**Background**

A maker of small household appliances wants an entry-level robot vacuum cleaner for flats with hard floors and thin carpet. Its owners want daily dust, crumbs and hair picked up while they are out. It may wander over the room; it needs no map.

**Goals**

- Clean for 1.3 hours on a charge at an average draw of about 14 W, and recharge within 4 hours.
- Travel at 0.25 m/s or more.
- Develop at least 500 Pa of suction at the fan.
- Hold 0.15 kg of dirt, and be emptied by hand without tools and without turning the machine over.
- Clear dust from along skirting boards.
- Cross mats and door strips 3 mm high.
- Stop before a stair edge, turn away from furniture, and stop when picked up.
- Show its state and take commands on its top, and obey the existing infrared remote control.

**Constraints**

- Pass under furniture with 80 mm of clearance. All rigid parts stay within a circle 340 mm across.
- Mass under 2 kg, empty.
- Charge from the existing 24 V supply, which has a 5.5 x 2.1 mm plug, and from the existing dock, whose two sprung contacts stand 54 mm apart and touch the underside near the front.
- Indoor use in dry rooms, among dust, hair and loose threads.
- 50,000 a year.
- The maker moulds and assembles small appliances. Its moulds take at most two side slides each, and assembly is by hand with screwdrivers.

The designer's answer:

**What the floor asks of it**

I plan for 1.8 kg empty and 1.95 kg with a full bin, or 19 N. Thin carpet may resist with a tenth of the weight, 1.9 N, and a floor scraper adds perhaps 0.5 N, so steady driving needs about 2.4 N. A 3 mm strip asks more. A 60 mm wheel carrying 8 N must lift it over a lever of √(30² − 27²) = 13 mm, which takes 0.10 N m for a moment.

I choose a round body of 150 mm radius, because it can turn on the spot close to a wall. A square front would reach corners better, but it needs room to swing. Two driven wheels sit on the middle line, 230 mm apart, with a castor in front. Side brushes do the corner work.

**Fitting a bin, a fan and a battery into 70 mm**

Height decides the layout. The bin must come out upward, so it gets the middle and rear, under a hinged lid. A rear drawer would also empty without turning the machine over, but it would cut through the wall where the exhaust has to leave.

The fan could stand beside the bin. Its scroll is about 70 mm wide, though, and the bin only 126 mm, so the bin would lose more than half its width. I put the fan under a shallow tail of the bin instead. The stack works: fan from 14 to 36.5 mm above the floor, a foam seal squeezed to 3 mm, the bin's tail from 39.5 mm with a 17 mm filter in it, a cover ending at 61.6 mm, and the lid's top at 70 mm.

The battery goes ahead of the axle, between the wheel motors, with the main board above it. Its 310 g there help keep the castor loaded. I estimate the centre of mass 20 mm ahead of the axle, which puts 17.7 × 20/110 = 3.2 N on the castor.

For energy I take twelve AA NiMH cells of 1.5 Ah: 14.4 V × 1.5 Ah = 21.6 Wh, and 21.6/14 = 1.54 h. Cells of 1.3 Ah would be rated for 1.34 h, but a pack yields somewhat less at 1 A, and an aged one would fall short. Lithium cells would be lighter, but they need cell protection, and the mass limit doesn't force the change. At 0.5 A, with a fifth extra for charging loss, a charge takes 1.5 × 1.2/0.5 = 3.6 h; 0.45 A would use up all 4 h.

**Wheels that follow the floor**

Wheels fixed to the chassis would lose grip as soon as the belly rode up on something. Each gear case is therefore also a swinging arm. It pivots on its motor's own axis, 45 mm ahead of the axle, and drops 18°, or 14 mm. The leads on the motor's tail then move only about 3 mm.

A 6,000 rpm motor drives three 4:1 spur stages, 64:1 in all. That gives 94 rpm and 0.29 m/s. Its 1.5 mN m becomes 0.07 N m at 73% efficiency, or 2.3 N at each tyre and 4.7 N together, against 2.4 N needed. The peak is 0.2 N m. A worm would save stages but waste battery in friction.

The gears are module 0.5 acetal, 4 mm wide. The last mesh carries 0.07/0.012 = 5.8 N, about 10 MPa at the tooth root, and 28 MPa at the peak. Of the gears, only the motor pinions are brass, turned and hobbed, since acetal ones could work loose on the motors' thin 2 mm shafts. The output shaft is 4 mm stainless steel in two sintered bushes, and a 3 mm square drives the hub.

A tension spring pulls with 6.6 N on a lug 28 mm above the pivot, which is 6.6 × 28/45 = 4.1 N at the tyre. Each wheel carries about 7 N, so on flat floor the arm rests on its upper stop and the body keeps its height. Traction tends to swing the arm down. It leaves the stop near (7.2 − 4.1) × 45/30 = 4.6 N per wheel. A stronger pull would make that worse, so it is allowed to fade to about 1.9 N at full drop.

**Getting dirt to the mouth**

Two brushes of 70 mm radius turn at x 82, y ±96 mm. They sweep out to 166 mm from the centre line, past the body's side, and leave 52 mm between their circles. The mouth is 100 mm wide and covers that gap. A driven roller brush would lift more from carpet, but it adds a motor and collects hair, so I leave it out.

The brush drives use the same gears, shaft and bushes as the wheels, with a 16-tooth pinion for 48:1 and 150 rpm. Felt washers close all four output shafts against hair.

The mouth's front is a 30° ramp down to a lip 5 mm above the floor. Behind it a 0.5 mm rubber scraper folds on the floor, so the weight stays on the wheels. Air rises through a chimney into the bin, past a silicone flap that keeps the dirt in when the fan stops. Two magnets hold the bin down on its foam seals.

**Feeling walls and edges**

A bumper flush with the body could never be pressed by a flat wall. Mine stands 4 mm ahead of the rim at the nose and travels 3.5 mm. It floats on two posts in diamond windows, so a blow up to 60° off the nose also moves it. Two springs push it out with 1.6 N at rest and 2.5 N pressed. With 2.4 N of drag on carpet that makes 4.9 N, a little over the wheels' rated 4.7 N but well inside their 13 N peak. Microswitches on the brush cases read it. Infrared pairs behind a window in the bumper look ahead.

Three drop sensors look down, one at the nose and one ahead of each wheel. The front one is 27 mm ahead of the castor's contact when the castor trails. With a grip of 0.5 the machine brakes in about 11 mm, which leaves 16 mm, or 0.05 s, for the electronics. Just after reversing, the castor still points forward and only 6 mm is left, so the machine must set off slowly.

**Making 50,000 a year**

That volume pays for steel moulds, so the shells, cases, covers and bin are injection-moulded ABS with walls mostly about 2 mm. The chassis spends its two slides on the exhaust slots. The power switch and jack therefore sit in a separate flat plate that drops into a slot in the wall. The bumper's pane is polycarbonate for its blows, and the castor fork is nylon for wear. The display window is a plain flat plate, so it is laser-cut from smoked acrylic and needs no mould. Seals, flap and scraper are die-cut.

Motors, fan, pack, filter, magnets, latch, switches and bushes are bought. The main board has 18 sockets along three edges, and the rear leads run round the bin's well in slotted posts.

The four gearboxes are built first, on the bench. The chassis then takes the castor, mouth, sensors, wheel drives and covers, brush drives, fan, bumper and boards, nearly all from above. The top shell closes it with six screws from below. The battery has its own door with two screws, and each brush comes off with one.

**Check against the brief**

- Run time: to be tested. The rated capacity gives 1.54 h, which leaves about 15% for load and age.
- Charging: 3.6 h estimated, to be tested. Whether the existing supply can feed the 0.4 A that this takes at 24 V must still be checked.
- Speed: met, 0.29 m/s at rated motor speed against 0.25 m/s.
- Suction: met at the fan, rated 600 Pa at 14.4 V against 500 Pa. Below about 13 V it would miss unless its driver holds the speed, which must be settled with its maker. The loss to the mouth and the pick-up from thin carpet are to be tested.
- Dirt: about 0.37 litres estimated, which holds 0.15 kg only if the dirt packs to 0.41 kg per litre or more. Fluff won't. To be tested with real dust. This body has no room for a much larger bin, so I ask the buyer whether 0.37 litres will do where the dirt is mostly fluff.
- Emptying: met, through the lid, without tools.
- Skirting boards: reach met, 16 mm past the side. Pick-up is to be tested.
- 3 mm strips: torque met, 0.10 N m plus 0.04 N m for drag against 0.2 N m. The castor's roller needs 3.2 × 6.2/5 = 4.0 N of push on top of up to 2.4 N of drag, which is over the rated 4.7 N but inside the 13 N peak. The tyre needs a grip of about 0.5, or 0.7 with full carpet drag, to be tested.
- Stairs, furniture and lifting: sensors provided, to be tested at a table's edge.
- Display and remote: provided under the window. Range is to be tested.
- Size: met, 70 mm high against 80 mm, and at most 154 mm from the centre against 170 mm.
- Mass: 1.8 kg planned against 2 kg, to be summed from the pieces and weighed.
- Dust and hair: felt closes the output shafts, but the castor's axle is open. Wrapping is to be tested.
- Moulds and assembly: the chassis uses its two slides; those of the other moulds must still be counted. Screwdrivers alone won't do, as gears, bushes and pins are pressed, so I ask the maker whether it has a hand press.
- Supply and dock: fit met, with a 5.5 x 2.1 mm jack and pads centred 54 mm apart. Docking is to be tested.

Some weak spots stay open. Hard traction can swing an arm down, and I estimate that near 6 N per wheel it would trip the lift switch. The peak torque gives 6.7 N, so the motors' current limit must come down to give about 0.17 N m, which still covers the 0.14 N m for strips. The bumper's ends reach about 75° round the side, but it is only sure to give way up to 60°, so blows from further round must be tested, and its windows reshaped if it sticks. Nothing senses a drop behind, so the machine may reverse only over floor it has just crossed, which the controller must enforce. Several plugs are alike, so they need keys or colours, and the final test must catch a swap.

design.py (build123d, millimetres) builds the pieces and their assembly, and ends with product, the parts list, where each made piece names the folder of its shop programs. Its other words: bodies: what moves as one, the first standing still; joins: how the copies of a body hold; joints: a tree, each at 0 in the pose drawn; stops: copies that meet at the end of a range; couples: gears, screws, belts and cables; followers: pushed along until they touch; rolls: how it runs on the floor; springs: their two ends; cables: drawn only; order: each copy with the way it comes from, and how far; show: about six seconds of the product at work; along: threaded on before the wire is fixed; limbs: a latch, tab or flap that bends as part of its piece; yearly: how many are made in a year; spec: the ratings, loads, sizes and flows of such a product; drives: what moves each axis; tools: tool points with their payload. Part 1 of 3:

FILE: design.py
"""Z is up from the floor, +x forward, +y left; left-hand places are given, the right mirrors them."""
import functools
import math

from build123d import *


# ---- Body
RADIUS = 150
UNDER, SKIRT, SEAM, TOP = 10, 18, 60, 70  # heights: floor pan, foot of the side wall, seam of the shells, top
WALL = 2
PAN_R, SKIRT_R = 143, 149.3  # the bevel under the side wall
FIELD_R = 132  # the flat yellow field
CREST, SHOULDER = (142, 68.6), 63  # the rim's bevel runs from its crest down to this height
DRAFT, SHUT = 0.6, 3  # of walls; of edges along which a mould's halves shut on each other
CORNER, RIB_ROOT = WALL / 2, WALL / 4  # inside radii between walls, and at the roots of ribs and bosses
GAP = 0.3  # round the panels
BAND_EDGE = [(-97, 98), (-91, 95.5), (-85, 92), (-79, 83), (-70, 75.5), (-50, 73), (-10, 78.5), (30, 89.5), (54, 98.5), (60, 100.5), (66, 101)]
LENS_EDGE = [(-75, 117.5), (-67, 114), (-45, 108), (-25, 107), (0, 109), (20, 114), (46, 124), (54, 127.5)]
LID_EDGE, PANEL_EDGE = 53.9, 54.4  # the two sides of the lid's seam
DISPLAY_X, DISPLAY_L, DISPLAY_W, DISPLAY_R = 93, 84, 36, 3
VENT_ANGLE, VENT_COUNT, VENT_PITCH, VENT_W, VENT_Z = 146, 8, 8.6, 3.5, (21, 51)
FLOOR, DECK = UNDER + WALL, TOP - WALL  # the pan's upper face; the seat of the panels

# ---- Screws and what holds the shells together
PILOT_S, CLEAR_S, BOSS_S = 1.7, 2.4, 4.8  # for tapping screws 2.2
PILOT_L, CLEAR_L, BOSS_L = 2.3, 3.2, 5.8  # for tapping screws 2.9
TOWERS = [(104, 87), (-20, 135), (-131, 34)]
TOWER_TOP, TOWER_BORE = 53, 7.2
PANEL_SCREWS = [(58, 62.2), (58, -62.2), (58, 88.4), (58, -88.4), (121, 0)]  # four stand beside the lid's stops
DISPLAY_SCREWS = [(DISPLAY_X, 46), (DISPLAY_X, -46)]
INSERT_PEGS = [(-35, 118), (12, 121)]
GATE_PEG_D, PANEL_PEG, PANE_PEG = 2, (65, 0), (131.5, 68, 40)  # the front panel and the bumper's pane are fed through a peg on their inner side

# ---- Lid
LID_T, LID_SEAT, LID_CHAMFER, LID_HEEL, LID_TAPER = 2.2, 66, 1.6, 1.2, -15  # it thickens by its heel toward the hinges
HINGE_X, HINGE_Z, HINGE_Y, NECK_R, NECK_T, STUB_D, STUB_L = 67, 64.25, (67, 83.5), 14.3, 4, 4, 4
NECK_STOP = 1.5  # from the pivot to the spoke's face that meets the front panel
LID_OPEN, LID_PRESS = 100, 0.52
LATCH_AT, LATCH_D, LATCH_SEAT, LATCH_GRIP, STRIKE_T = (-125.5, 0), 7, 64, 6, 0.8

# ---- Display
KEYS = [(83.5, 20), (83.5, -20)]
DIGITS, DIGIT = [(92.5 + s * 3.75, 0) for s in (-1, 1)], (7.5, 10, 6.1)  # seven-segment displays of 0.28 inch
SYMBOLS, SYMBOL_D = [(81.5, 0), (88, 10), (97, 10), (104, 0), (97, -10), (88, -10)], 4
BARS, BAR = [(102.5, -21.5 - 4 * k) for k in range(3)], (5.5, 2)
REMOTE_EYE = (102, 32)
LEDGE = 3  # under the window's edge
MASK, MASK_WALL, FILM_T = (DISPLAY_W - 2 * LEDGE - 0.4, DISPLAY_L - 2 * LEDGE - 0.4), 1.2, 0.2

# ---- Gear trains
MODULE, SHIFT, BACKLASH = 0.5, 0.3, 0.05
WHEEL_TEETH, PINION_TEETH, BRUSH_PINION_TEETH = 48, 12, 16
STAGE = MODULE * (WHEEL_TEETH + PINION_TEETH) / 2
BRUSH_STAGE = MODULE * (WHEEL_TEETH + BRUSH_PINION_TEETH) / 2
FACE, PINION_L, PINION_AT = 4, 4.6, 3
ROTOR_D, ROTOR_KNURL = 2, 2.04  # the motors' shafts, and their knurl under the pressed pinion
PLANES = (3.4, 7.8, 12.2)  # of the three stages, from the motor's face
CASE_R, CASE_WALL, CASE_DEPTH = 15.5, 1.6, 17
BUSH_OD, BUSH_AT, BUSH_L, BUSH_PRESS = 8, (2.5, 17), 4, 0.03
NOSE_D, NOSE_END, FELT_T = 11.2, 23, 1.5  # the lid's boss round the outer bush
SHAFT_D, SHAFT_FLAT, SHAFT_FROM, FLAT_FROM, SHAFT_END = 3.98, 1.5, 2.7, 23.6, 32.3
SHAFT_COLLAR_D, SHAFT_COLLAR = 5.6, (15.8, 16.8)  # the output gear is pressed up to it
KNURL, SHAFT_CHAMFER, SHAFT_THREAD, SHAFT_HOLE = (PLANES[2], SHAFT_COLLAR[0] - 0.3), 0.3, 5.4, 6.6
HUB_FROM, HUB_WEB = 24.1, 1.6
PIN_AT, PIN_SEAT = (3, 1), 1.98  # of the second and the first compound gear
MOTOR_D, MOTOR_HOLES = 24.4, 17  # can motors of sizes 370 and 300
MOTOR_370, MOTOR_300 = dict(length=30.8, boss=6.4, thread=3, pitch=0.5), dict(length=12.3, boss=6, thread=2, pitch=0.4)
WHEEL_TRAIN = [(STAGE * k, 0) for k in range(4)]  # output, second gear, first gear, motor
BRUSH_TRAIN = [(0, 0), (0, STAGE), (0, 2 * STAGE), (BRUSH_STAGE, 2 * STAGE)]
SCREW_OFF = 14.2
WHEEL_CASE_SCREWS = [(x * STAGE, s * SCREW_OFF) for x in (0.5, 2.5) for s in (1, -1)]
BRUSH_CASE_SCREWS = [(SCREW_OFF, STAGE / 2), (-SCREW_OFF, 1.5 * STAGE), (BRUSH_STAGE / 2, 2 * STAGE + SCREW_OFF)]

# ---- Wheels and their arms
WHEEL_D, WHEEL_W, TRACK, RIM_D, TREADS, RIM_RIBS = 60, 16, 230, 53, 24, 6
AXLE_Z, PIVOT_X, DROP = WHEEL_D / 2, 3 * STAGE, 18
WHEEL_FROM = 20  # the wheel's inner side, from the motor's face
ARM_Y = (TRACK - WHEEL_W) / 2 - WHEEL_FROM
SLEEVE_D, SLEEVE_L, TRUNNION_D, TRUNNION_L = 28.8, 4, 8, (21.2, 25)
LUG_W, LUG_T, LUG_FACE, LUG_EYE, FINGER_R, FINGER_L = 7, 2.6, 14.5, 28, 26.5, 10
POCKET_WHEEL, POCKET_ARM, POCKET_WALL = (-33, 35.5, 105.8, 125.5), (-18.5, 62, 86.7, 108.5), 2.4
COVER_Z, ARCH_TOP, COVER_EAR = 48, 62, 3.6  # the cover's roof over the arm and over the wheel
COVER_SCREWS = [(0, 80), (0, 132.2), (56, 115.5)]  # two lie abreast of the axle and the upper stop
SPRING_Y, SPRING_Z, ANCHOR_X = ARM_Y + LUG_FACE - LUG_T / 2, AXLE_Z + LUG_EYE, -12
ARM_WIRE, LUG_HOLE, NOTCH = 0.8, 2.4, (ANCHOR_X - 4.6, ANCHOR_X - 2.4)
HOOKS = (NOTCH[1] - ARM_WIRE / 2, PIVOT_X - (LUG_HOLE - ARM_WIRE) / 2)  # the spring's wire in the anchor's notch and in the lug's eye
ARM_SPRING = dict(wire=ARM_WIRE, outer=6, active_coils=46, free_length=47, fitted_length=HOOKS[1] - HOOKS[0])
SWITCH_T, SWITCH_PITCH, SWITCH_HINGE, LEVER_REST, LEVER_TRAVEL, LEVER_HIGH = 5.8, 6.5, (-5.4, 5.3), 12.5, 10.5, 6.1  # lever microswitch 13 x 6
SWITCH_PINS = (-5.08, 0, 5.08)  # common, under the lever's hinge; normally open; normally closed
LIFT_SWITCH, PAD_TOP = (27.6, 90.2), 51.4  # the arm's finger presses it in the last degrees of the drop

# ---- Side brushes
BRUSH_X, BRUSH_Y, BRUSH_R, TUFTS, TUFT_TIP = 82, 96, 70, 3, 11.5
BRUSH_TOP = 43  # the motor's face
BRUSH_EARS = [(-11, -18), (-19, 31), (35.5, 30)]
BRUSH_SEAT = BRUSH_TOP - CASE_DEPTH - WALL
BRUSH_HUB_R, BRUSH_RIM, BRUSH_DISH = 12, 10.7, (13, 17)  # the hub's rim lies above the pan, in a dish of this radius and height
TUFT_D, TUFT_ROOT, TUFT_Z, TUFT_SLOPE = 3, 5, 13, 25

# ---- Castor, drop sensors, contacts
CASTOR_X, TRAIL, ROLLER_D, ROLLER_W = 115, 5, 16, 12
FORK_R, FORK_Z, FORK_TOP, CASTOR_WELL, CASTOR_TOP, STEM_D = 14, 17.6, 24, 25, 36, 4
STEM_HEAD, STEM_END, CLIP_Z, CLIP_GROOVE = (7, 1.2), 39, 36.2, (3.2, 0.65)
DROP_R, DROP_ANGLES, HOOD, HOOD_TOP, HOOD_EAR, DROP_SCREW = 137, (0, 70, -70), (7.6, 14), 17, 1.1, (0, 11)
DROP_BOARD, DROP_BOARD_T = (-4.3, 4.3, -9, 14.5), 1
DROP_CELL_Y, DROP_CELL, DROP_LEDGE, DROP_WINDOW = 3.25, 5.3, UNDER + 1.1, (5, 0.5)
CONTACT_AT, CONTACT_L, CONTACT_W, CONTACT_T, CONTACT_BEND = (110, 27), 12, 15, 0.46, 0.5
CONTACT_Z, CONTACT_SEAT, CONTACT_TAG, CONTACT_HOLE, CONTACT_END = 9.3, 18.5, 18, -10.5, -14.5
TAG_HOLE, TAG_HOLE_Z = 1.5, 16

# ---- Bumper
BUMPER_Z, BUMPER_END, BUMPER_CORNER = (20.8, 58.5), 41.5, 8  # its ends lean by SHUT about their middle, as the side wall's do
BUMPER_OUT, BUMPER_AHEAD = 1.5, 2.5  # not flush: its arc is wider than the wall's and centred further forward, so that it leads the rim by more than its travel
PANE_HALF, PANE_Z, PANE_LEDGE = 74, (25.5, 54.5), (2.5, 1.5)
TRAVEL, FLOAT, FLANGE_R, FLANGE_T = 3.5, 60, 145.4, 2.6  # it gives way in any direction up to FLOAT degrees off the nose
GUIDE, GUIDE_D, GUIDE_TOP, GUIDE_WASHER, TONGUE_W = (129, 46), 5.8, 23.5, (12, 4.3, 1), 18
BUMPER_SPRING_Y, BUMPER_SEATS = 27, (125, 143)
BUMPER_SPRING = dict(wire=0.35, outer=5, active_coils=10, free_length=24, fitted_length=BUMPER_SEATS[1] - BUMPER_SEATS[0])
BUMPER_MID = BUMPER_Z[0] + 1.2
BUMP_ANGLE, BUMP_R = 50, 136.5  # the switches face outward from the brush drives
BUMP_STROKE = TRAVEL * math.cos(math.radians(BUMP_ANGLE))

# ---- Air path
MOUTH_X, MOUTH, PORT, MOUTH_Z, MOUTH_TOP = 8, (15, 100), (14, 56), 4, 15.2
MOUTH_SCREWS = [(MOUTH_X, 58), (MOUTH_X, -58)]
LIP_Z, RAMP = 5, 30  # the front lip rises to the pan within the wheels' outline
SCRAPER, SCRAPER_GROOVE = (104, 8, 0.5), 1  # a thin lip that folds over on the floor and leaves the weight on the wheels; a bead of glue fills the groove behind it
SEAL_T, FAN_SEAL_T, SEAL_W = 4, 4.5, 3.5  # soft open-cell foam, squeezed by about a third
BIN_CORNERS = [((28, 63), 12), ((-52, 63), 30), ((-115, 24), 22)]
BIN_Z, BIN_STEP, BIN_BARB, BIN_WALL, BIN_DRAFT = (18, 60), (-46.5, 39.5), 48, 1.8, 1
BIN_LEAD, WELL_LEAD = 3.6, 5  # radii on the bin's rear foot and on the well's step
WELL_PLAY, WELL_DRAFT, WELL_FOOT, GATE_AT = 3, 3.7, 15.2, (-20, 0)
CHIMNEY_TOP, FLAP_T, FLAP_HOLE, FLAP_PEGS = 42, 0.5, 2.6, [(18.3, 18), (18.3, -18)]
HANDLE_X, HANDLE_Z, HANDLE_R, HANDLE_W, HANDLE_LUG = -34, 64.2, 42, 8, 4.4  # it pivots over the empty bin's centre of mass
SCOOP, SCOOP_DEEP = (HANDLE_X + 14, HANDLE_X + HANDLE_R - 2, -14, 14), 4  # lets a fingertip under the bail
BIN_COVER_T, LOOP_T, LOOP_W, LOOP_FOOT = 1.6, 1.4, 8.8, BIN_BARB - 0.2  # the window in each of the cover's loops
TAB_W, TAB_OUT, TAB_Z = 16, 3.2, 41.5  # each loop ends in a finger tab
BARB_GRIP = 0.55  # how far each barb reaches into its loop
MAGNET, STRIKE, STRIKES, SENSOR_MAGNET, REED_AT = (6, 3), (10, 1), [(-38, 25), (-38, -25)], (-28, -42), (-28, -47)
MAGNETS = [*STRIKES, SENSOR_MAGNET]  # two hold the bin on its seals; the third lies over one end of the reed
FAN_X, FAN_Z, FAN_EYE = -86, (14, 36.5), 28
FAN_EARS, FAN_EAR_Z, FAN_SPIGOT, RUBBER_T, RUBBER_SET = [(-25, 35), (25, -35)], (20, 22), 4.6, 2, 1.7
FAN_SEAT, SPIGOT_TOP = FAN_EAR_Z[0] - RUBBER_SET, FAN_EAR_Z[1] + RUBBER_SET
FILTER_D, FILTER_H, FILTER_SPIGOT, COLLAR_T = 50, 17, 30.8, 2
FILTER_Z = BIN_STEP[1] + BIN_WALL

# ---- Supply and boards
BAY, BAY_TOP, PACK = (37, 90, -45.5, 45.5), 41.7, (50.5, 86, 28.7)  # twelve AA cells
BAY_X = (BAY[0] + BAY[1]) / 2
PACK_PADS, PAD_D, PAD_T = [(BAY_X, 21.5), (BAY_X, -21.5)], 14, 1.5
PLUG_BAY, PLUG_TOP, PLUG_AT = (86, 98, -17, 17), 34, (95.65, 11)  # the pack's socket and the slack of its leads
PLUG_WAY = (92.7, 97.9, -2.5, 6.3)  # passes the harness's plug; the leads then slide into their slot
FORK_AT = (-11, 77)  # guides the long harnesses
DOOR_SCREWS, DOOR_SEAT = [(62, 53.5), (62, -53.5)], 14.4
PLATE_ANGLE, PLATE_R, PLATE_HALF, PLATE_Z = 118, 145.9, 19.5, (24, 59.7)
ROCKER_AT, ROCKER_CUT, JACK_AT = (-8, 43), (8.5, 13.7), (7, 43)
BOARD_T = 1.6
MAIN_BOARD, MAIN_Z = (34, 92, -54, 54), 48.5
MAIN_SCREWS = [(x, y) for x in (41, 78) for y in (41, -41)]
DISPLAY_BOARD = (76, 110, -51, 51)
EYE_BOARD_R, EYE_BOARD_HALF, EYE_BOARD_Z, EYE_SCREWS = (122, 140), 55, 34, [(127, 18.5), (127, -18.5)]
EYES, EYE_SPLIT, EYE_TUNNEL, DOCK_EYES = (-19, 0, 19), 5.1, 4.4, (-12, 12)  # bearings of the infrared pairs, half a pair's width; bearings of the dock receivers
EYE_HOOD_R, EYE_HOOD_H, EYE_HOOD_T = (131, 147), 8.5, 1.4
WASHER_T = 0.8
KEY_SPRING = dict(wire=0.4, outer=5, active_coils=4, free_length=10, fitted_length=DECK - SEAM)
# Main board's sockets: ways, middle of the mouth, the way it faces. The two that bring in 24 V are the only ones of their kind, so that their leads fit nowhere else
SOCKETS = {
    "power": (6, (42, 54), 90), "left wheel": (5, (56, 54), 90), "left lift": (2, (66, 54), 90), "left drop": (4, (75, 54), 90),
    "fan": (3, (39, -54), -90), "bin": (2, (47.2, -54), -90), "right wheel": (5, (57.4, -54), -90), "right lift": (2, (67.6, -54), -90), "right drop": (4, (76.8, -54), -90),
    "left bump": (2, (92, 39), 0), "battery": (3, (92, 29), 0), "display": (8, (92, 14), 0), "eyes": (8, (92, -6), 0), "front drop": (4, (92, -22), 0), "dock": (2, (91.2, -31.5), 0), "right bump": (2, (92, -39), 0),
    "left brush": (2, (92, 47), 0), "right brush": (2, (92, -47), 0),
}
SERIES = {name: "SH" if name == "dock" else "PH" for name in SOCKETS}  # of JST's connectors
PH_WAYS = (2, 3, 4, 5, 6, 8)
DISPLAY_SOCKET, EYE_SOCKET, DROP_SOCKET = (DISPLAY_BOARD[1] - 0.8, 14), (EYE_BOARD_R[0] + 1, -6), (0, DROP_BOARD[2] + 0.8)  # JST SH


# ================================================================ Features that many pieces share
def tan(degrees):
    return math.tan(math.radians(degrees))


def wall_r(z):
    """The side wall's outer radius at a height."""
    return SKIRT_R + (RADIUS - SKIRT_R) * (z - SKIRT) / (SEAM - SKIRT)


def both(solids):
    """Left-hand features and their mirror images."""
    solids = solids if isinstance(solids, list) else [solids]
    return solids + [s.mirror(Plane.XZ) for s in solids]


def pairs(places):
    return [(x, s * y) for x, y in places for s in (1, -1)]


def prism(outline, z0, z1, draft=DRAFT):
    """An outline, true at z0, extruded to z1 and narrowing on the way."""
    with BuildPart() as feature:
        extrude([f if f.normal_at().Z > 0 else -f for f in outline.faces()], amount=abs(z1 - z0), taper=draft)
    return Pos(0, 0, z0) * (feature.part if z1 > z0 else feature.part.mirror(Plane.XY))


def post(at, d, z0, z1, draft=DRAFT):
    """A round boss or hole, d across at z0 and narrowing toward z1."""
    foot, high = Plane((*at, z0), z_dir=(0, 0, z1 - z0)), abs(z1 - z0)
    return Solid.make_cone(d / 2, d / 2 - high * tan(draft), high, foot) if draft else Solid.make_cylinder(d / 2, high, foot)


def pin(at, d, z0, z1):
    return post(at, d, z0, z1, 0)


def boss(at, d, z0, z1):
    """A boss that is d across at its free end z1."""
    return post(at, d + 2 * abs(z1 - z0) * tan(DRAFT), z0, z1)


def pilot(at, d, mouth, floor):
    """A cored hole that is d across where its screw or pin bites, 4 under the mouth."""
    return post(at, d + 8 * tan(DRAFT), mouth, floor)


def bush_seat(mouth, floor):
    """A straight land that grips a bush lightly, under a drafted lead-in; a gear overhangs each bush and keeps it in."""
    land = floor + math.copysign(2.8, mouth - floor)
    return [pin((0, 0), BUSH_OD - BUSH_PRESS, floor, land), post((0, 0), BUSH_OD + 0.02, land, mouth, -DRAFT)]


def cross_pin(x, z, d, y0, y1):
    return Solid.make_cylinder(d / 2, y1 - y0, Plane((x, y0, z), z_dir=(0, 1, 0)))


def plan(x0, x1, y0, y1, r=0, grow=0):
    with BuildSketch() as outline:
        with Locations(((x0 + x1) / 2, (y0 + y1) / 2)):
            if r:
                RectangleRounded(x1 - x0 + 2 * grow, y1 - y0 + 2 * grow, r + grow)
            else:
                Rectangle(x1 - x0 + 2 * grow, y1 - y0 + 2 * grow)
    return outline.sketch


def about(at, size):
    return at[0] - size[0] / 2, at[0] + size[0] / 2, at[1] - size[1] / 2, at[1] + size[1] / 2


def block(limits, z0, z1, r=0, grow=0, draft=DRAFT):
    """A rib, pad or pocket between limits x0, x1, y0, y1."""
    return prism(plan(*limits, r, grow), z0, z1, draft)


def eased(solid, z, r=CORNER):
    """A room, or the cup round it, with its edges at the height z rounded."""
    return solid.fillet(r, solid.edges().filter_by_position(Axis.Z, z - 0.01, z + 0.01))


def blended(solids, r=CORNER):
    """Solids fused, with a radius in the corners where they meet."""
    joined = solids[0].fuse(*solids[1:])
    return joined.fillet(r, new_edges(*solids, combined=joined))


def rooted(solid, z, r=CORNER):
    """A wall, rib or boss with a radius round its root, which runs out just inside the face at the height z."""
    box, into = solid.bounding_box(), math.copysign(1, z - solid.center().Z)
    ground = block((box.min.X, box.max.X, box.min.Y, box.max.Y), z + 0.02 * into, z + 2 * WALL * into, grow=2 * r, draft=0)
    return blended([solid, ground], r) - ground


def turned(profile, radii=None):
    """A profile of (radius, height) revolved about z; radii rounds corners by their numbers."""
    with BuildPart() as feature:
        with BuildSketch(Plane.XZ) as half:
            Polygon(*profile, align=None)
            for k, r in (radii or {}).items():
                fillet(half.vertices().sort_by_distance(profile[k])[0], r)
        revolve(axis=Axis.Z)
    return feature.part


def across(profile, half):
    """A profile of (x, z) extruded to both sides of y = 0."""
    with BuildPart() as feature:
        with BuildSketch(Plane.XZ):
            Polygon(*profile, align=None)
        extrude(amount=half, both=True)
    return feature.part


def shifted(points, by):
    """A curve's points moved to its left."""
    near = zip(points[:1] + points[:-1], points, points[1:] + points[-1:])
    return [(p[0] - by * (b[1] - a[1]) / math.dist(a, b), p[1] + by * (b[0] - a[0]) / math.dist(a, b)) for a, p, b in near]


def field_plan(x0, x1, grow=0):
    """The waisted field between the two bands, from x0 to x1."""
    edge = shifted(BAND_EDGE, grow)
    with BuildSketch() as outline:
        with BuildLine():
            Spline(*edge)
            Polyline(edge[-1], (RADIUS, edge[-1][1]), (RADIUS, 0))
            Polyline(edge[0], (-RADIUS, edge[0][1]), (-RADIUS, 0))
            mirror(about=Plane.XZ)
        make_face()
        Circle(FIELD_R + grow, mode=Mode.INTERSECT)
        add(plan(x0, x1, -RADIUS, RADIUS), mode=Mode.INTERSECT)
    return outline.sketch


def lens_plan(grow=0):
    """The left insert."""
    edge = shifted(LENS_EDGE, -grow)
    with BuildSketch() as outline:
        with BuildLine():
            Spline(*edge)
            Polyline(edge[-1], (edge[-1][0], RADIUS), (edge[0][0], RADIUS), edge[0])
        make_face()
        Circle(FIELD_R + grow, mode=Mode.INTERSECT)
        fillet(outline.vertices(), 0.4 + grow)
    return outline.sketch


def bin_plan(grow=0):
    corners = BIN_CORNERS + [((x, -y), r) for (x, y), r in reversed(BIN_CORNERS)]
    with BuildSketch() as outline:
        Polygon(*[at for at, _ in corners], align=None)
        for at, r in corners:
            fillet(outline.vertices().sort_by_distance(at)[0], r)
        if grow:
            offset(amount=grow)
    return outline.sketch


def tub(grow, top, bottom, step, draft, crest, foot, r):
    """The bin's form: deep in front, shallow over the fan behind the step (x, z), with radii on the step's crest and foot and all round the floor."""
    (x, z), lean = step, (step[1] - bottom) * tan(BIN_DRAFT)
    with BuildPart() as form:
        with BuildSketch(Plane.XZ) as side:
            Polygon((RADIUS, top + 1), (-RADIUS, top + 1), (-RADIUS, z), (x - lean, z), (x, bottom), (RADIUS, bottom), align=None)
            for at, radius in (((x - lean, z), crest), ((x, bottom), foot)):
                fillet(side.vertices().sort_by_distance(at)[0], radius)
        extrude(amount=RADIUS, both=True)
        add(prism(bin_plan(grow), top, bottom - 1, draft), mode=Mode.INTERSECT)
        fillet(form.edges(Select.NEW), r)
    return form.part


def well(grow=0):
    """The room for the bin in the top shell, with a bay for each finger tab."""
    side, r, bay_floor = BIN_CORNERS[0][0][1], CORNER + grow, TAB_Z - 1.5 - grow
    with BuildPart() as room:
        add(tub(WELL_PLAY + grow, LID_SEAT, BIN_Z[0] - grow, (BIN_STEP[0] - 0.5 - grow, BIN_STEP[1] - GAP - grow), WELL_DRAFT, WELL_LEAD - grow, r + 0.5, r))
        add(both(eased(block(about((HANDLE_X, side), (TAB_W + 7, 2 * (TAB_OUT + WELL_PLAY + 1.3))), LID_SEAT, bay_floor, 3, grow, WELL_DRAFT), bay_floor, r)))
    return room.part


def bin_room(grow=0):
    inset, top = BIN_WALL - grow, BIN_Z[1] + 1
    return tub(-inset + (top - BIN_BARB) * tan(BIN_DRAFT), top, BIN_Z[0] + inset, (BIN_STEP[0] + inset, BIN_STEP[1] + inset), BIN_DRAFT,
               BIN_WALL / 2 + inset, BIN_LEAD - inset, BIN_WALL / 2 + grow)


def on_brush(at):
    """A place on the left brush's gearbox, in the body's plan."""
    return BRUSH_X + at[0], BRUSH_Y - at[1]


def drop_place(angle):
    return Rot(0, 0, angle) * Pos(DROP_R, 0, 0) * Rot(0, 0, 180 * (angle < 0))


def switch_pegs(at, z):
    return [post((at[0], at[1] + s * SWITCH_PITCH / 2), 1.96, z, z + SWITCH_T - 1) for s in (1, -1)]


BUMP_LINE = Pos(BUMPER_AHEAD, 0, 0) * Rot(0, 0, BUMP_ANGLE)  # x runs out through the left bump switch


# ================================================================ Chassis
def pan(inset=0):
    """The chassis's outer form, or its room inside."""
    top = SEAM + bool(inset)
    return turned([(0, UNDER + inset), (PAN_R - inset / 2, UNDER + inset), (SKIRT_R - inset, SKIRT + inset / 3), (wall_r(top) - inset, top), (0, top)], {1: 3.5 - inset, 2: 3.5 - inset})


def bumper_end(z):
    """The x of the bumper's ends at a height."""
    return BUMPER_END - (z - sum(BUMPER_Z) / 2) * tan(SHUT)


def wall_notches(grow=0):
    """The side wall's openings for the bumper and the switch plate."""
    return [block((bumper_end(TOP) - TRAVEL - 0.5, 2 * RADIUS, -2 * RADIUS, 2 * RADIUS), TOP, BUMPER_Z[0] - 0.4 - grow, grow=grow, draft=SHUT),
            Rot(0, 0, PLATE_ANGLE) * block((PLATE_R - 6, 2 * RADIUS, -PLATE_HALF + 2, PLATE_HALF - 2), TOP, PLATE_Z[0] + 4 - grow, grow=grow, draft=SHUT)]


def vent_slots():
    """The left exhaust slots, evenly spaced round the wall; they run along x, as their slide draws."""
    slots = []
    for k in range(VENT_COUNT):
        angle = math.radians(VENT_ANGLE) + (k - (VENT_COUNT - 1) / 2) * VENT_PITCH / RADIUS
        x, y, wide = RADIUS * math.cos(angle), RADIUS * math.sin(angle), -VENT_W * math.cos(angle)
        slots.append(Plane.YZ * block((y - wide / 2, y + wide / 2, *VENT_Z), x - 3, x + 7.5, r=0.8))
    return slots


def under_rooms(grow=0):
    """What is hollowed from the chassis's underside: battery bay with its plug's pocket, door seat, castor well, brush dishes and collars, screw towers."""
    foot, corner = UNDER - 1, CORNER + grow
    rooms = [eased(block(BAY, foot, BAY_TOP + grow, 3, grow + 0.3), BAY_TOP + grow, corner), block(BAY, foot, FLOOR + grow, 3, grow + WALL),
             block(PLUG_BAY, foot, PLUG_TOP + grow, 1, grow + 0.3), eased(post((CASTOR_X, 0), 2 * (FORK_R + 0.9 + grow), foot, CASTOR_WELL + grow), CASTOR_WELL + grow, corner)]
    for at in DOOR_SCREWS:
        rooms += [post(at, 10.4 + 2 * grow, foot, DOOR_SEAT + grow), block(about((at[0], at[1] * 0.92), (8, 9)), foot, FLOOR + grow, grow=grow + 0.1)]
    r, high = (v + grow for v in BRUSH_DISH)
    dish = turned([(0, foot), (r + 4, foot), (r, foot + 4), (r - 0.1, high), (8 + grow, high), (7.9 + grow, BRUSH_SEAT), (0, BRUSH_SEAT)], {3: corner})
    rooms += [Pos(*at) * dish for at in pairs([(BRUSH_X, BRUSH_Y)])]
    return rooms + [post(at, TOWER_BORE + 2 * grow, foot, TOWER_TOP - WALL + grow) for at in pairs(TOWERS)]


GUIDE_POSTS, CONTACT_FEET = pairs([GUIDE]), pairs([(CONTACT_AT[0] + CONTACT_HOLE, CONTACT_AT[1])])
FAN_POSTS = [(FAN_X + x, y) for x, y in FAN_EARS]


def large_bosses():
    """Places and heights of the bosses under brush drives, wheel covers and obstacle board."""
    bosses = [(at, BRUSH_SEAT) for at in pairs([on_brush(e) for e in BRUSH_EARS])] + [(at, AXLE_Z) for at in pairs(COVER_SCREWS)]
    return bosses + [(at, EYE_BOARD_Z) for at in EYE_SCREWS]


def bay_ribs():
    """They centre the pack in its bay."""
    end = block((BAY_X + PACK[0] / 2 + 0.3, BAY[1] + 1, 28, 29.2), BAY_TOP + 0.5, FLOOR + 4)
    sides = [block((x - 0.6, x + 0.6, PACK[1] / 2 + 0.4, BAY[3] + 1), BAY_TOP + 0.5, FLOOR + 4) for x in (BAY_X - 14, BAY_X + 14)]
    return both([end, end.mirror(Plane.YZ.offset(BAY_X)), *sides])


def make_chassis():
    root, cut, large = FLOOR - 0.5, Mode.SUBTRACT, large_bosses()
    with BuildPart() as chassis:
        add(pan())
        add([pan(WALL), *wall_notches()], mode=cut)
        add(both(vent_slots()), mode=cut)

        # Wheel pockets with the arms' saddles, tied to the covers' bosses
        add(both(rooted(blended([block(p, root, AXLE_Z, 1, POCKET_WALL + 0.2) for p in (POCKET_WHEEL, POCKET_ARM)], 1.5 * CORNER), FLOOR)))
        add(both([block(about((x, y + math.copysign(3.6, SPRING_Y - y)), (2.4, 3)), root, AXLE_Z) for x, y in COVER_SCREWS[:2]]))
        add(both([block(p, AXLE_Z + 1, UNDER - 1, 1) for p in (POCKET_WHEEL, POCKET_ARM)]), mode=cut)
        add(both([cross_pin(PIVOT_X, AXLE_Z, SLEEVE_D + 0.4, ARM_Y - 4, ARM_Y), cross_pin(PIVOT_X, AXLE_Z, TRUNNION_D + 0.4, POCKET_ARM[3] - 1, POCKET_ARM[3] + 3.5)]), mode=cut)

        # Battery bay, castor well, brush dishes and collars, screw towers
        bay = eased(block(BAY, root, BAY_TOP + WALL, 3, WALL + 0.3), BAY_TOP + WALL, CORNER + WALL)
        castor_well = eased(post((CASTOR_X, 0), 2 * (FORK_R + 0.9 + WALL), root, CASTOR_WELL + WALL), CASTOR_WELL + WALL, CORNER + WALL)
        dish = eased(post((BRUSH_X, BRUSH_Y), 2 * BRUSH_DISH[0] + 5, root, BRUSH_DISH[1] + WALL), BRUSH_DISH[1] + WALL, CORNER + WALL)
        add([rooted(block(BAY, root, FLOOR + WALL, 3, 2 * WALL), FLOOR), rooted(bay, FLOOR + WALL), rooted(block(PLUG_BAY, root, PLUG_TOP + WALL, 1, WALL + 0.3), FLOOR),
             rooted(castor_well, FLOOR), rooted(boss((CASTOR_X, 0), 8, CASTOR_WELL + 1, CASTOR_TOP), CASTOR_WELL + WALL),
             *[post(at, 14, root, DOOR_SEAT + WALL) for at in DOOR_SCREWS], *[boss(at, BOSS_L, DOOR_SEAT + 1, DOOR_SEAT + 9.8) for at in DOOR_SCREWS],
             *both([rooted(dish, FLOOR), rooted(post((BRUSH_X, BRUSH_Y), 20, BRUSH_DISH[1], BRUSH_SEAT), BRUSH_DISH[1] + WALL)]),
             *[rooted(post(at, TOWER_BORE + 3.2, root, TOWER_TOP), FLOOR) for at in pairs(TOWERS)]])

        # Screw bosses
        bosses = [*[boss(at, BOSS_L, root, z) for at, z in large], *[boss(at, BOSS_S, root, CONTACT_SEAT) for at in CONTACT_FEET],
                  *[boss(at, BOSS_S, root, MOUTH_TOP + 0.5) for at in MOUTH_SCREWS], *[boss(at, 8, root, FAN_SEAT) for at in FAN_POSTS],
                  *[drop_place(a) * boss(DROP_SCREW, BOSS_S, root, HOOD_TOP - HOOD_EAR) for a in DROP_ANGLES]]
        add([*[rooted(b, FLOOR, RIB_ROOT) for b in bosses], *[boss(at, BOSS_S, BAY_TOP + 1, MAIN_Z) for at in MAIN_SCREWS],
             *[post(at, FAN_SPIGOT, FAN_SEAT, SPIGOT_TOP) for at in FAN_POSTS]])

        # Bumper guides and spring seats, and the side stops that spare its switches
        seat, stop = BUMPER_SEATS[0], FLANGE_R - BUMP_STROKE - 0.1
        add([*[rooted(boss(at, GUIDE_D + 0.1, root, BUMPER_Z[0] - 0.2), FLOOR, RIB_ROOT) for at in GUIDE_POSTS], *[post(at, GUIDE_D, BUMPER_Z[0] - 1, GUIDE_TOP) for at in GUIDE_POSTS],
             *[rooted(block(about(at, (1.6, TONGUE_W + 2)), root, BUMPER_Z[0] - 0.2), FLOOR, RIB_ROOT) for at in GUIDE_POSTS]])
        add(both([rooted(block((seat - 1.8, seat + 4, BUMPER_SPRING_Y - 4.4, BUMPER_SPRING_Y + 4.4), root, BUMPER_MID + 3.5), FLOOR, RIB_ROOT),
                  BUMP_LINE * block((stop - 9.5, stop + 0.1, -1.1, 1.1), root + 0.3, BUMPER_MID + 1.2)]))
        add(both([block((seat - 0.04, seat + 6, BUMPER_SPRING_Y - 2.8, BUMPER_SPRING_Y + 2.8), BUMPER_MID + 4, FLOOR)]), mode=cut)

        # Rails of the switch plate, exhaust guide, floor ribs, cable forks and the bin sensor's cradle
        rails = Rot(0, 0, PLATE_ANGLE)
        add([rails * r & pan(WALL / 2) for r in both(block((PLATE_R - 4.2, RADIUS, PLATE_HALF - 1.9, PLATE_HALF + 2.2), root, SEAM - 3.5))])
        add(rails * block((PLATE_R - WALL, PLATE_R, -PLATE_HALF, PLATE_HALF), SEAM, PLATE_Z[0], grow=0.48), mode=cut)
        add(rooted(block((FAN_X - 15, FAN_X - 13.2, -96, -44), root, FAN_Z[1] - 2), FLOOR, RIB_ROOT))
        ribs = [block((-48, -46.6, 48, 128), root, MOUTH_TOP), block((-98, 20, 72, 73.4), root, MOUTH_TOP), block(about(FORK_AT, (2.3, 13)), root, SEAM - 3)]
        add(both([*[rooted(rib, FLOOR, RIB_ROOT) for rib in ribs], block(about((FORK_AT[0], FORK_AT[1] + 6.5), (1.8, 4)), root, AXLE_Z - 1)]))
        add(both(block(about(FORK_AT, (5, 6.4)), SEAM - 2, SEAM - 16, 0.5)), mode=cut)
        add([block(about((REED_AT[0] + x, REED_AT[1] + y), size), root, FLOOR + 2.5) for x, y, size in ((3.3, 0, (1.2, 12)), (-3.3, 0, (1.2, 12)), (0, 8.8, (4, 1.2)))])

        add(under_rooms(), mode=cut)
        add([boss((CASTOR_X, 0), 8, CASTOR_WELL + 1, FORK_TOP), *bay_ribs()])  # the fork's thrust face and the pack's ribs
        add([block(about((PLUG_AT[0], PLUG_AT[1] - 2), (2.4, 10.4)), PLUG_TOP, PLUG_TOP + 3, 1, draft=0), block(PLUG_WAY, PLUG_TOP, PLUG_TOP + 3, 0.5, draft=0),
             block(about((MOUTH_X, 0), MOUTH), UNDER - 1, FLOOR + 1, 2, 4.3, 0),
             *[block(about(at, (CONTACT_L, CONTACT_W)), UNDER - 1, FLOOR + 1, grow=0.2, draft=0) for at in pairs([CONTACT_AT])],
             *[drop_place(a) * block(about((0, 0), HOOD), UNDER - 1, FLOOR + 1, 1, 0.15, 0) for a in DROP_ANGLES]], mode=cut)

        # Holes
        add([*[pilot(at, PILOT_L, z, root) for at, z in large], *[pilot(at, PILOT_L, GUIDE_TOP, root) for at in GUIDE_POSTS],
             *[pilot(at, PILOT_S, CONTACT_SEAT, root) for at in CONTACT_FEET], *[pilot(at, PILOT_S, SPIGOT_TOP, FLOOR + 1) for at in FAN_POSTS], *[pilot(at, PILOT_S, MOUTH_TOP + 1, UNDER) for at in MOUTH_SCREWS],
             *[pilot(at, PILOT_S, MAIN_Z, BAY_TOP + 1.2) for at in MAIN_SCREWS], *[drop_place(a) * pilot(DROP_SCREW, PILOT_S, HOOD_TOP, UNDER + 1) for a in DROP_ANGLES],
             *[pilot(at, PILOT_L, DOOR_SEAT, DOOR_SEAT + 8.4) for at in DOOR_SCREWS], *[pin(at, CLEAR_L, TOWER_TOP - 3, TOWER_TOP) for at in pairs(TOWERS)],
             *[post((CASTOR_X, 0), STEM_D + 0.15, CASTOR_WELL + 5, z, -DRAFT) for z in (FORK_TOP, CASTOR_TOP)]], mode=cut)
    return chassis.part


def make_battery_door():
    with BuildPart() as door:
        add(block(BAY, UNDER, FLOOR, 3, WALL - GAP, 0))
        add(block((PLUG_BAY[0], PLUG_BAY[1] - GAP, *PLUG_BAY[2:]), UNDER, FLOOR, 1, draft=0))  # its tip leaves room for the gate's vestige
        add([block(about((x, y * 0.92), (7.4, 9)), UNDER, FLOOR, draft=0) for x, y in DOOR_SCREWS])
        add([post(at, 9.8, UNDER, DOOR_SEAT) for at in DOOR_SCREWS])
        add([pin(at, 6.4, UNDER, DOOR_SEAT - 1.8) for at in DOOR_SCREWS] + [pin(at, CLEAR_L, UNDER, DOOR_SEAT) for at in DOOR_SCREWS], mode=Mode.SUBTRACT)
        add(block(about((BAY_X, 0), (32, 60)), UNDER, UNDER + 0.3, 2, draft=0), mode=Mode.SUBTRACT)  # recess for the rating label
    return door.part


def make_switch_plate():
    """Lies flat with its outer face on z = 0; y is the height above the floor"""
    with BuildPart() as plate:
        with BuildSketch():
            add(plan(-PLATE_HALF, PLATE_HALF, *PLATE_Z, 1))
            with Locations(ROCKER_AT):
                Rectangle(*ROCKER_CUT, mode=Mode.SUBTRACT)
            with Locations(JACK_AT):
                Circle(4.1, mode=Mode.SUBTRACT)  # M8 panel socket
        extrude(amount=-WALL)
    return plate.part


def make_contact():
    """A charging pad, with a screw flange behind and a solder tag in front"""
    x, t = (CONTACT_L - CONTACT_T) / 2, CONTACT_T
    with BuildPart() as contact:
        with BuildSketch(Plane.XZ):
            with BuildLine():
                FilletPolyline((CONTACT_END, CONTACT_SEAT + t / 2), (-x, CONTACT_SEAT + t / 2), (-x, CONTACT_Z + t / 2), (x, CONTACT_Z + t / 2), (x, CONTACT_TAG), radius=CONTACT_BEND + t / 2)
            trace(line_width=t)
        extrude(amount=CONTACT_W / 2, both=True)
        add(pin((CONTACT_HOLE, 0), CLEAR_S, CONTACT_SEAT - 1, CONTACT_SEAT + 1), mode=Mode.SUBTRACT)
        with Locations((x, 0, TAG_HOLE_Z)):
            Cylinder(TAG_HOLE / 2, 2, rotation=(0, 90, 0), mode=Mode.SUBTRACT)
    return contact.part


def make_drop_hood():
    """Opaque, with one cell for the emitter and one for the detector; the wall between them runs down past their two windows"""
    cell = about((0, DROP_CELL_Y), (DROP_CELL, DROP_CELL))
    with BuildPart() as hood:
        add(block(about((0, 0), HOOD), HOOD_TOP - HOOD_EAR, UNDER, 1))
        add(block(DROP_BOARD, HOOD_TOP - HOOD_EAR, HOOD_TOP, 1, draft=0))
        add(both([block(cell, HOOD_TOP, DROP_LEDGE, 0.5), block(cell, DROP_LEDGE, UNDER, 1, -0.7, 0)]), mode=Mode.SUBTRACT)
        add(pin(DROP_SCREW, CLEAR_S, HOOD_TOP - 2, HOOD_TOP), mode=Mode.SUBTRACT)
    return hood.part


def make_drop_window():
    """Keeps the dust out of one cell"""
    with BuildPart() as window:
        with BuildSketch():
            RectangleRounded(DROP_WINDOW[0], DROP_WINDOW[0], 1)
        extrude(amount=DROP_WINDOW[1])
    return window.part


def make_eye_hood():
    """Stands on the obstacle board, with an opaque tunnel round each emitter, detector and dock receiver"""
    (rear, front), t, top = EYE_HOOD_R, EYE_HOOD_T, EYE_HOOD_H + EYE_HOOD_T
    inner, outer = EYE_SPLIT - (EYE_TUNNEL + t) / 2, EYE_SPLIT + (EYE_TUNNEL + t) / 2
    with BuildSketch() as band:
        Circle(front)
        Circle(rear, mode=Mode.SUBTRACT)
        for s in (1, -1):
            add(Rot(0, 0, s * EYES[-1]) * plan(0, RADIUS, *sorted((s * (outer + t / 2), -s * RADIUS))), mode=Mode.INTERSECT)
    walls = [(a, s * y) for a in EYES for y in (inner, outer) for s in (1, -1)] + [(a, -math.copysign(6.4, a)) for a in DOCK_EYES]
    with BuildSketch() as tunnels:
        Circle(front + 2 * t)
        Circle(rear + t, mode=Mode.SUBTRACT)
        for s in (1, -1):
            add(Rot(0, 0, s * EYES[-1]) * plan(0, 2 * RADIUS, *sorted((s * outer, -s * RADIUS))), mode=Mode.INTERSECT)
        add([Rot(0, 0, a) * plan(rear - t, 2 * RADIUS, y - t / 2, y + t / 2) for a, y in walls], mode=Mode.SUBTRACT)
        fillet(tunnels.vertices(), t / 2 + 0.1)
    with BuildPart() as hood:
        add([prism(band.sketch, EYE_HOOD_H, top, 0), prism(band.sketch, EYE_HOOD_H, 0)])
        add([eased(prism(tunnel, EYE_HOOD_H, 0, -DRAFT), EYE_HOOD_H, t / 2) for tunnel in tunnels.faces()], mode=Mode.SUBTRACT)
        add([post(at, 9, top, 0) for at in EYE_SCREWS])
        add([*[post(at, 6.4, top, t) for at in EYE_SCREWS], *[pin(at, CLEAR_L, 0, t) for at in EYE_SCREWS]], mode=Mode.SUBTRACT)
    return hood.part


# ================================================================ Top shell, lid and display
def dome(inset=0):
    """The top shell's outer form, or its room inside."""
    foot = SEAM - bool(inset)
    return turned([(0, foot), (RADIUS - inset, foot), (RADIUS - inset - 0.1, SHOULDER - inset / 2), (CREST[0] - inset * 0.4, CREST[1] - inset),
                   (FIELD_R + 1, TOP - inset), (0, TOP - inset)], {2: 4 - inset, 3: 1.5})


def recesses(grow, below):
    """The seats of lid, front panel and inserts, grown sideways and downward."""
    top = TOP + 1 if grow < WALL else DECK + 0.5
    field = prism(field_plan(-RADIUS, RADIUS, grow), LID_SEAT - below, top, 0) - block((LID_EDGE + grow, RADIUS, -RADIUS, RADIUS), SEAM, DECK - below, draft=0)
    return [field, *both(prism(lens_plan(grow), DECK - below, top, 0))]


def hinge_pocket(grow=0):
    """The left stub's bed."""
    return block((HINGE_X - STUB_D / 2 - 0.15, HINGE_X + STUB_D / 2 + 0.15, HINGE_Y[1] - 1, HINGE_Y[1] + STUB_L + GAP), DECK + 0.1, HINGE_Z, grow=grow, draft=0)

def make_top_shell():
    cut, cups = Mode.SUBTRACT, PANEL_SCREWS + DISPLAY_SCREWS
    with BuildPart() as shell:
        add(dome())
        add(dome(WALL), mode=cut)
        add(recesses(GAP + WALL, WALL))
        add([rooted(well(WALL), LID_SEAT - WALL), *[post(at, STRIKE[0] + 3.4, BIN_Z[0] - 1, WELL_FOOT) for at in (*STRIKES, GATE_AT)]])  # with pads under the strikes and the gate
        add([post(at, BOSS_L + 0.3, DECK + 0.2, TOWER_TOP) for at in pairs(TOWERS)])
        add([post(at, 8.6, DECK - 1, SEAM) for at in cups] + [post(LATCH_AT, 12, LID_SEAT - 1, LATCH_SEAT - WALL), post(LATCH_AT, LATCH_D + 3.4, LATCH_SEAT - 1, LATCH_SEAT - LATCH_GRIP)])
        add(both(block((HINGE_X - STUB_D - 1.6, HINGE_X + STUB_D, HINGE_Y[1] + GAP, HINGE_Y[1] + STUB_L + WALL), DECK - WALL, HINGE_Z - STUB_D, draft=SHUT)))
        with PolarLocations(0, 4, 88, 245):  # tabs that centre it in the chassis
            add(block((RADIUS - WALL - 3.5, RADIUS - WALL - 0.2, -0.7, 0.7), SHOULDER + 0.5, SEAM - 2.5))
        add(recesses(GAP, 0), mode=cut)
        add(well(), mode=cut)

        # Openings: both air ports, the display, the hinges' necks
        add([block(about((MOUTH_X, 0), PORT), MOUTH_TOP, BIN_Z[0] + 1, 2, SEAL_W + 0.8, 0), pin((FAN_X, 0), FAN_EYE + 4 * SEAL_W + 2, FAN_Z[1] - 1, BIN_STEP[1] + 1),
             block(about((DISPLAY_X, 0), (DISPLAY_W - 2 * LEDGE, DISPLAY_L - 2 * LEDGE)), DECK - 3, TOP, 1, draft=0),
             *both(block((HINGE_X - NECK_R - NECK_T - 1, HINGE_X + 3.6, HINGE_Y[0] - GAP, HINGE_Y[1] + GAP), LID_SEAT - 3, TOP, draft=0))], mode=cut)
        add(both([hinge_pocket(), cross_pin(HINGE_X, HINGE_Z, STUB_D + 0.3, HINGE_Y[1] - 1, HINGE_Y[1] + STUB_L + GAP)]), mode=cut)
        add([*[post(at, BOSS_S + 0.6, DECK, SEAM + WALL) for at in cups], *[pin(at, CLEAR_S, SEAM, SEAM + 3) for at in cups],
             *[pilot(at, PILOT_L, TOWER_TOP, DECK - 1) for at in pairs(TOWERS)], *[pin(at, 2.2, DECK - 3, DECK) for at in pairs(INSERT_PEGS)], pin(PANEL_PEG, GATE_PEG_D + 1, DECK - 3, DECK),
             pin(LATCH_AT, 9, LATCH_SEAT, LID_SEAT), pin(LATCH_AT, LATCH_D + 0.1, LATCH_SEAT - LATCH_GRIP - 1, LATCH_SEAT),
             *[pin(at, STRIKE[0] + 0.3, BIN_Z[0] - STRIKE[1], BIN_Z[0]) for at in STRIKES]], mode=cut)
    return shell.part


def make_lid():
    under, outer, back = TOP - LID_T, NECK_R + NECK_T, NECK_T - NECK_STOP
    with BuildSketch() as neck:  # a swan neck about the pivot
        Circle(outer)
        Circle(NECK_R, mode=Mode.SUBTRACT)
        add(plan(-outer - 1, back, -outer - 1, under + LID_CHAMFER - HINGE_Z), mode=Mode.INTERSECT)
        Polygon((NECK_STOP, 0), (-NECK_STOP, 0), (-NECK_STOP, -NECK_R - 1), (back, -NECK_R - 1), (back, 1 - NECK_R), align=None)
        fillet(neck.vertices().sort_by_distance((-NECK_STOP, -NECK_R))[0], 1)
        fillet(neck.vertices().sort_by_distance((back, -outer))[0], 4)
    with BuildPart() as lid:
        extrude(Plane.XY.offset(TOP) * field_plan(-RADIUS, LID_EDGE), amount=2 * LID_T, dir=(0, 0, -1))
        with BuildSketch(Plane.XZ):  # the underside; its chamfer lets the edge rise past the front panel
            Polygon((-RADIUS, under), (-RADIUS, SEAM), (LID_EDGE + 0.3, SEAM), (LID_EDGE + 0.3, under + LID_CHAMFER + 0.3), (LID_EDGE - LID_CHAMFER - LID_HEEL, under - LID_HEEL), (LID_TAPER, under), align=None)
        extrude(amount=RADIUS, both=True, mode=Mode.SUBTRACT)
        pivot, wide = Plane.XZ.offset(-HINGE_Y[0]) * Pos(HINGE_X, HINGE_Z), HINGE_Y[1] - HINGE_Y[0]
        add(both([pivot * prism(neck.sketch, 0, -wide), pivot * post((0, 0), STUB_D + 0.5, 0, -wide), cross_pin(HINGE_X, HINGE_Z, STUB_D, HINGE_Y[1] - 1, HINGE_Y[1] + STUB_L)]))
    return lid.part


def make_front_panel():
    with BuildPart() as panel:
        with BuildSketch(Plane.XY.offset(DECK)):
            add(field_plan(PANEL_EDGE, RADIUS))
            with Locations((DISPLAY_X, 0)):
                RectangleRounded(DISPLAY_W, DISPLAY_L, DISPLAY_R, mode=Mode.SUBTRACT)
        extrude(amount=WALL, dir=(0, 0, 1))
        add([*[post(at, BOSS_S, DECK, SEAM + WALL) for at in PANEL_SCREWS + DISPLAY_SCREWS], post(PANEL_PEG, GATE_PEG_D, DECK, SEAM + WALL)])
        add([pilot(at, PILOT_S, SEAM + WALL, DECK + 0.5) for at in PANEL_SCREWS + DISPLAY_SCREWS], mode=Mode.SUBTRACT)
        with BuildSketch(Plane.XZ.offset(-HINGE_Y[0]), Plane.XZ.offset(HINGE_Y[1])):  # pads that stiffen the lid's stops
            Polygon((PANEL_EDGE + 1, DECK), (PANEL_EDGE + 4.6, DECK - 0.6), (PANEL_EDGE + 9, DECK - 0.6), (PANEL_EDGE + 11, DECK), align=None)
        extrude(amount=HINGE_Y[1] - HINGE_Y[0], dir=(0, 1, 0))
        add(both(block((HINGE_X - 1.8, HINGE_X + 1.8, HINGE_Y[1] + 0.6, HINGE_Y[1] + STUB_L), DECK, HINGE_Z + 1.6, draft=0)))  # caps over the lid's stubs
        add(both(cross_pin(HINGE_X, HINGE_Z, STUB_D + 0.3, HINGE_Y[1], HINGE_Y[1] + STUB_L + 1)), mode=Mode.SUBTRACT)
    return panel.part


def make_left_insert():
    with BuildPart() as insert:
        extrude(Plane.XY.offset(DECK) * lens_plan(), amount=WALL, dir=(0, 0, 1))
        add([pin(at, 2, DECK, DECK - 2.5) for at in INSERT_PEGS])
    return insert.part


def mirrored(part):
    with BuildPart() as right:
        add(part)
        mirror(about=Plane.XZ, mode=Mode.REPLACE)
    return right.part


def make_right_insert():
    return mirrored(make_left_insert())


def make_window():
    with BuildPart() as window:
        with BuildSketch():
            RectangleRounded(DISPLAY_W - GAP, DISPLAY_L - GAP, DISPLAY_R - GAP / 2)
        extrude(amount=WALL)
    return window.part


DIGITS_OPENING = about(((DIGITS[0][0] + DIGITS[1][0]) / 2, 0), (2 * DIGIT[0] + 0.4, DIGIT[1] + 0.4))


def make_light_mask():
    """Each lamp has a well of its own, from the board up to the diffuser"""
    limits, top = about((DISPLAY_X, 0), MASK), DECK - FILM_T
    roof = top - MASK_WALL
    with BuildPart() as mask:
        add(block(limits, SEAM, top, 1))
        add(eased(block(limits, SEAM, roof, 2, -MASK_WALL), roof, MASK_WALL / 2), mode=Mode.SUBTRACT)
        add([boss(at, SYMBOL_D + 1.9, roof, SEAM) for at in SYMBOLS])
        add(block((BARS[0][0] - BAR[0] / 2 - MASK_WALL, limits[1] - 0.5, BARS[-1][1] - BAR[1] / 2 - MASK_WALL, BARS[0][1] + BAR[1] / 2 + MASK_WALL), roof, SEAM))
        add([*[post(at, SYMBOL_D, SEAM, top) for at in SYMBOLS], *[block(about(at, BAR), SEAM, top, 0.3) for at in BARS]], mode=Mode.SUBTRACT)
        add([block(DIGITS_OPENING, roof, top, draft=0), *[pin(at, 5.8, roof, top) for at in (*KEYS, REMOTE_EYE)]], mode=Mode.SUBTRACT)
    return mask.part


def diffuser_corners():
    x0, x1, _, _ = about((DISPLAY_X, 0), [v - 0.4 for v in MASK])
    side, bars, end = SYMBOLS[1][1] + SYMBOL_D, BARS[0][0] - BAR[0], BARS[-1][1] - 2 * BAR[1]
    return [(x0, side), (x0, -side), (bars, -side), (bars, end), (x1, end), (x1, side)]


def make_diffuser():
    """Self-adhesive film over the wells; the signs printed on it light up evenly from every side"""
    with BuildPart() as film:
        with BuildSketch() as outline:
            Polygon(*diffuser_corners(), align=None)
            add(plan(*DIGITS_OPENING), mode=Mode.SUBTRACT)
            fillet(outline.vertices(), 1)
        extrude(amount=FILM_T, dir=(0, 0, 1))
    return film.part


# ================================================================ Bumper
def bumper_disc(depth, z0=SKIRT, z1=SEAM):
    """All that lies more than a depth under the bumper's face."""
    r0, r1 = (wall_r(z) + BUMPER_OUT - depth for z in (z0, z1))
    return Pos(BUMPER_AHEAD, 0, 0) * turned([(0, z0), (r0, z0), (r1, z1), (0, z1)])


def bumper_channel():
    """The room between the bumper's two flanges; it widens toward the rear."""
    nose = RADIUS + BUMPER_OUT + BUMPER_AHEAD
    thick = [(x, FLANGE_T - (nose - x) * tan(DRAFT)) for x in (0, nose + 1)]
    return across([*[(x, BUMPER_Z[0] + t) for x, t in thick], *[(x, BUMPER_Z[1] - t) for x, t in reversed(thick)]], 2 * RADIUS)


def pane_way(grow=0):
    """The window's outline, drawn through the bumper along x."""
    return Plane.YZ * block((-PANE_HALF, PANE_HALF, *PANE_Z), RADIUS * 0.7, RADIUS + 10, 3, grow, 0)


def bumper_side(grow=0):
    """The bumper as seen from the side, with its rounded upper corner."""
    top = BUMPER_Z[1] + grow
    with BuildPart() as side:
        with BuildSketch(Plane.XZ) as outline:
            Polygon((bumper_end(0) - grow, 0), (2 * RADIUS, 0), (2 * RADIUS, top), (bumper_end(top) - grow, top), align=None)
            fillet(outline.vertices().sort_by(Axis.X)[0], BUMPER_CORNER + grow)
        extrude(amount=2 * RADIUS, both=True)
    return side.part


def make_bumper():
    """Each arm floats round its post in a diamond window, whose rear corner centres the bumper at rest."""
    (z0, z1), cut, pad = BUMPER_Z, Mode.SUBTRACT, BUMP_R + LEVER_HIGH + BUMP_STROKE
    back, aside = TRAVEL * math.cos(math.radians(FLOAT)), TRAVEL * math.sin(math.radians(FLOAT))
    with BuildSketch() as window:
        with Locations(GUIDE):
            Polygon((0, 0), (back, -aside), (TRAVEL, 0), (back, aside), align=None)
        offset(amount=GUIDE_D / 2)
    with BuildSketch() as arms:  # with the springs' seats and pips
        add(plan(GUIDE[0] - GUIDE_D, RADIUS, GUIDE[1] - TONGUE_W / 2, GUIDE[1] + TONGUE_W / 2, 3))
        add(plan(BUMPER_SEATS[1], RADIUS, BUMPER_SPRING_Y - 4, BUMPER_SPRING_Y + 4))
        add(plan(BUMPER_SEATS[1] - 4, RADIUS, BUMPER_SPRING_Y - 1.5, BUMPER_SPRING_Y + 1.5, 1))
        add(window.sketch, mode=cut)
        with Locations((BUMPER_AHEAD, 0)):
            Circle(FLANGE_R + 1, mode=Mode.INTERSECT)
    with BuildPart() as bumper:
        add(bumper_disc(0, z0))
        add([post((BUMPER_AHEAD, 0), 2 * FLANGE_R, z, (z0 + z1) / 2) for z in (z0, SEAM)], mode=cut)
        add(both(prism(arms.sketch, z0, z0 + 2 * WALL, 0)))
        add(bumper_channel() & bumper_disc(WALL), mode=cut)
        add(bumper_side(), mode=Mode.INTERSECT)

        # The pane lies in a rebate, on a ledge that takes its blows
        add((bumper_disc(1, z0 + 1, z1 - 1) - bumper_disc(WALL + PANE_LEDGE[1])) & block((0, 2 * RADIUS, -PANE_HALF, PANE_HALF), z0, z1, grow=WALL, draft=0))
        add([pane_way() - bumper_disc(WALL), pane_way(-PANE_LEDGE[0])], mode=cut)

        # Ribs that press the switches' levers
        x, y, z = (BUMP_LINE * Pos(pad, 0, BRUSH_TOP + SWITCH_T / 2)).position
        rib = Plane.YZ * block(about((y, z), (20, 2.4)), x + 18, x - 14)
        add(both(rib & bumper_disc(1) & BUMP_LINE * block((pad, 2 * RADIUS, -RADIUS, RADIUS), z0, z1, draft=0)))
    return bumper.part


def make_bumper_pane():
    """Dark to the eye and clear to infrared."""
    with BuildPart() as pane:
        add(bumper_disc(0) & pane_way(-0.2))
        add(bumper_disc(WALL), mode=Mode.SUBTRACT)
        add(Plane.YZ * boss(PANE_PEG[1:], GATE_PEG_D, PANE_PEG[0] + 2 * WALL, PANE_PEG[0]))
    return pane.part


# ================================================================ Gearboxes; z runs from the motor's face toward the output
def tip_r(teeth, shift):
    return MODULE * (teeth / 2 + 1 + shift)


@functools.cache
def gear_plan(teeth):
    """Involute teeth of 20 degrees. A pinion has a tooth on +x, a wheel a gap."""
    shift = -SHIFT if teeth == WHEEL_TEETH else SHIFT
    pitch, angle = MODULE * teeth / 2, math.radians(20)
    base, tip = pitch * math.cos(angle), tip_r(teeth, shift)
    root = tip - 2.25 * MODULE
    start = max(base, root)

    def flank(r, middle, side):
        a = math.acos(min(base / r, 1))
        half = (MODULE * (math.pi / 2 + 2 * shift * math.tan(angle)) - BACKLASH) / (2 * pitch) + math.tan(angle) - angle - math.tan(a) + a
        return r * math.cos(middle + side * half), r * math.sin(middle + side * half)

    edges, step = [], 2 * math.pi / teeth
    for k in range(teeth):
        middle = (k + (shift < 0) / 2) * step
        for side in (-1, 1):
            edges.append(Edge.make_three_point_arc(*[flank(r, middle, side) for r in (start, (start + tip) / 2, tip)]))
            if root < start:
                edges.append(Edge.make_line(flank(root, middle, side), flank(start, middle, side)))
        edges += [Edge.make_line(flank(tip, middle, -1), flank(tip, middle, 1)), Edge.make_line(flank(root, middle, 1), flank(root, middle + step, -1))]
    return Face(Wire.combine(edges)[0])


def gear_wheel(hub_d):
    """Rim, web and hub of a 48-tooth wheel."""
    rim = tip_r(WHEEL_TEETH, -SHIFT) - 2.6
    with BuildPart() as wheel:
        extrude(gear_plan(WHEEL_TEETH), amount=FACE, dir=(0, 0, 1))
        add([turned([(hub_d / 2, z0), (rim, z0), (rim - 0.1, z1), (hub_d / 2 + 0.1, z1)]) for z0, z1 in ((0, 1.1), (FACE, FACE - 1.1))], mode=Mode.SUBTRACT)
    return wheel.part


def make_compound_gear():
    with BuildPart() as gear:
        add(gear_wheel(7.6))
        extrude(Plane.XY.offset(FACE) * gear_plan(PINION_TEETH), amount=PINION_L, dir=(0, 0, 1))
        Cylinder(1.05, 4 * FACE + 2 * PINION_L, mode=Mode.SUBTRACT)
    return gear.part
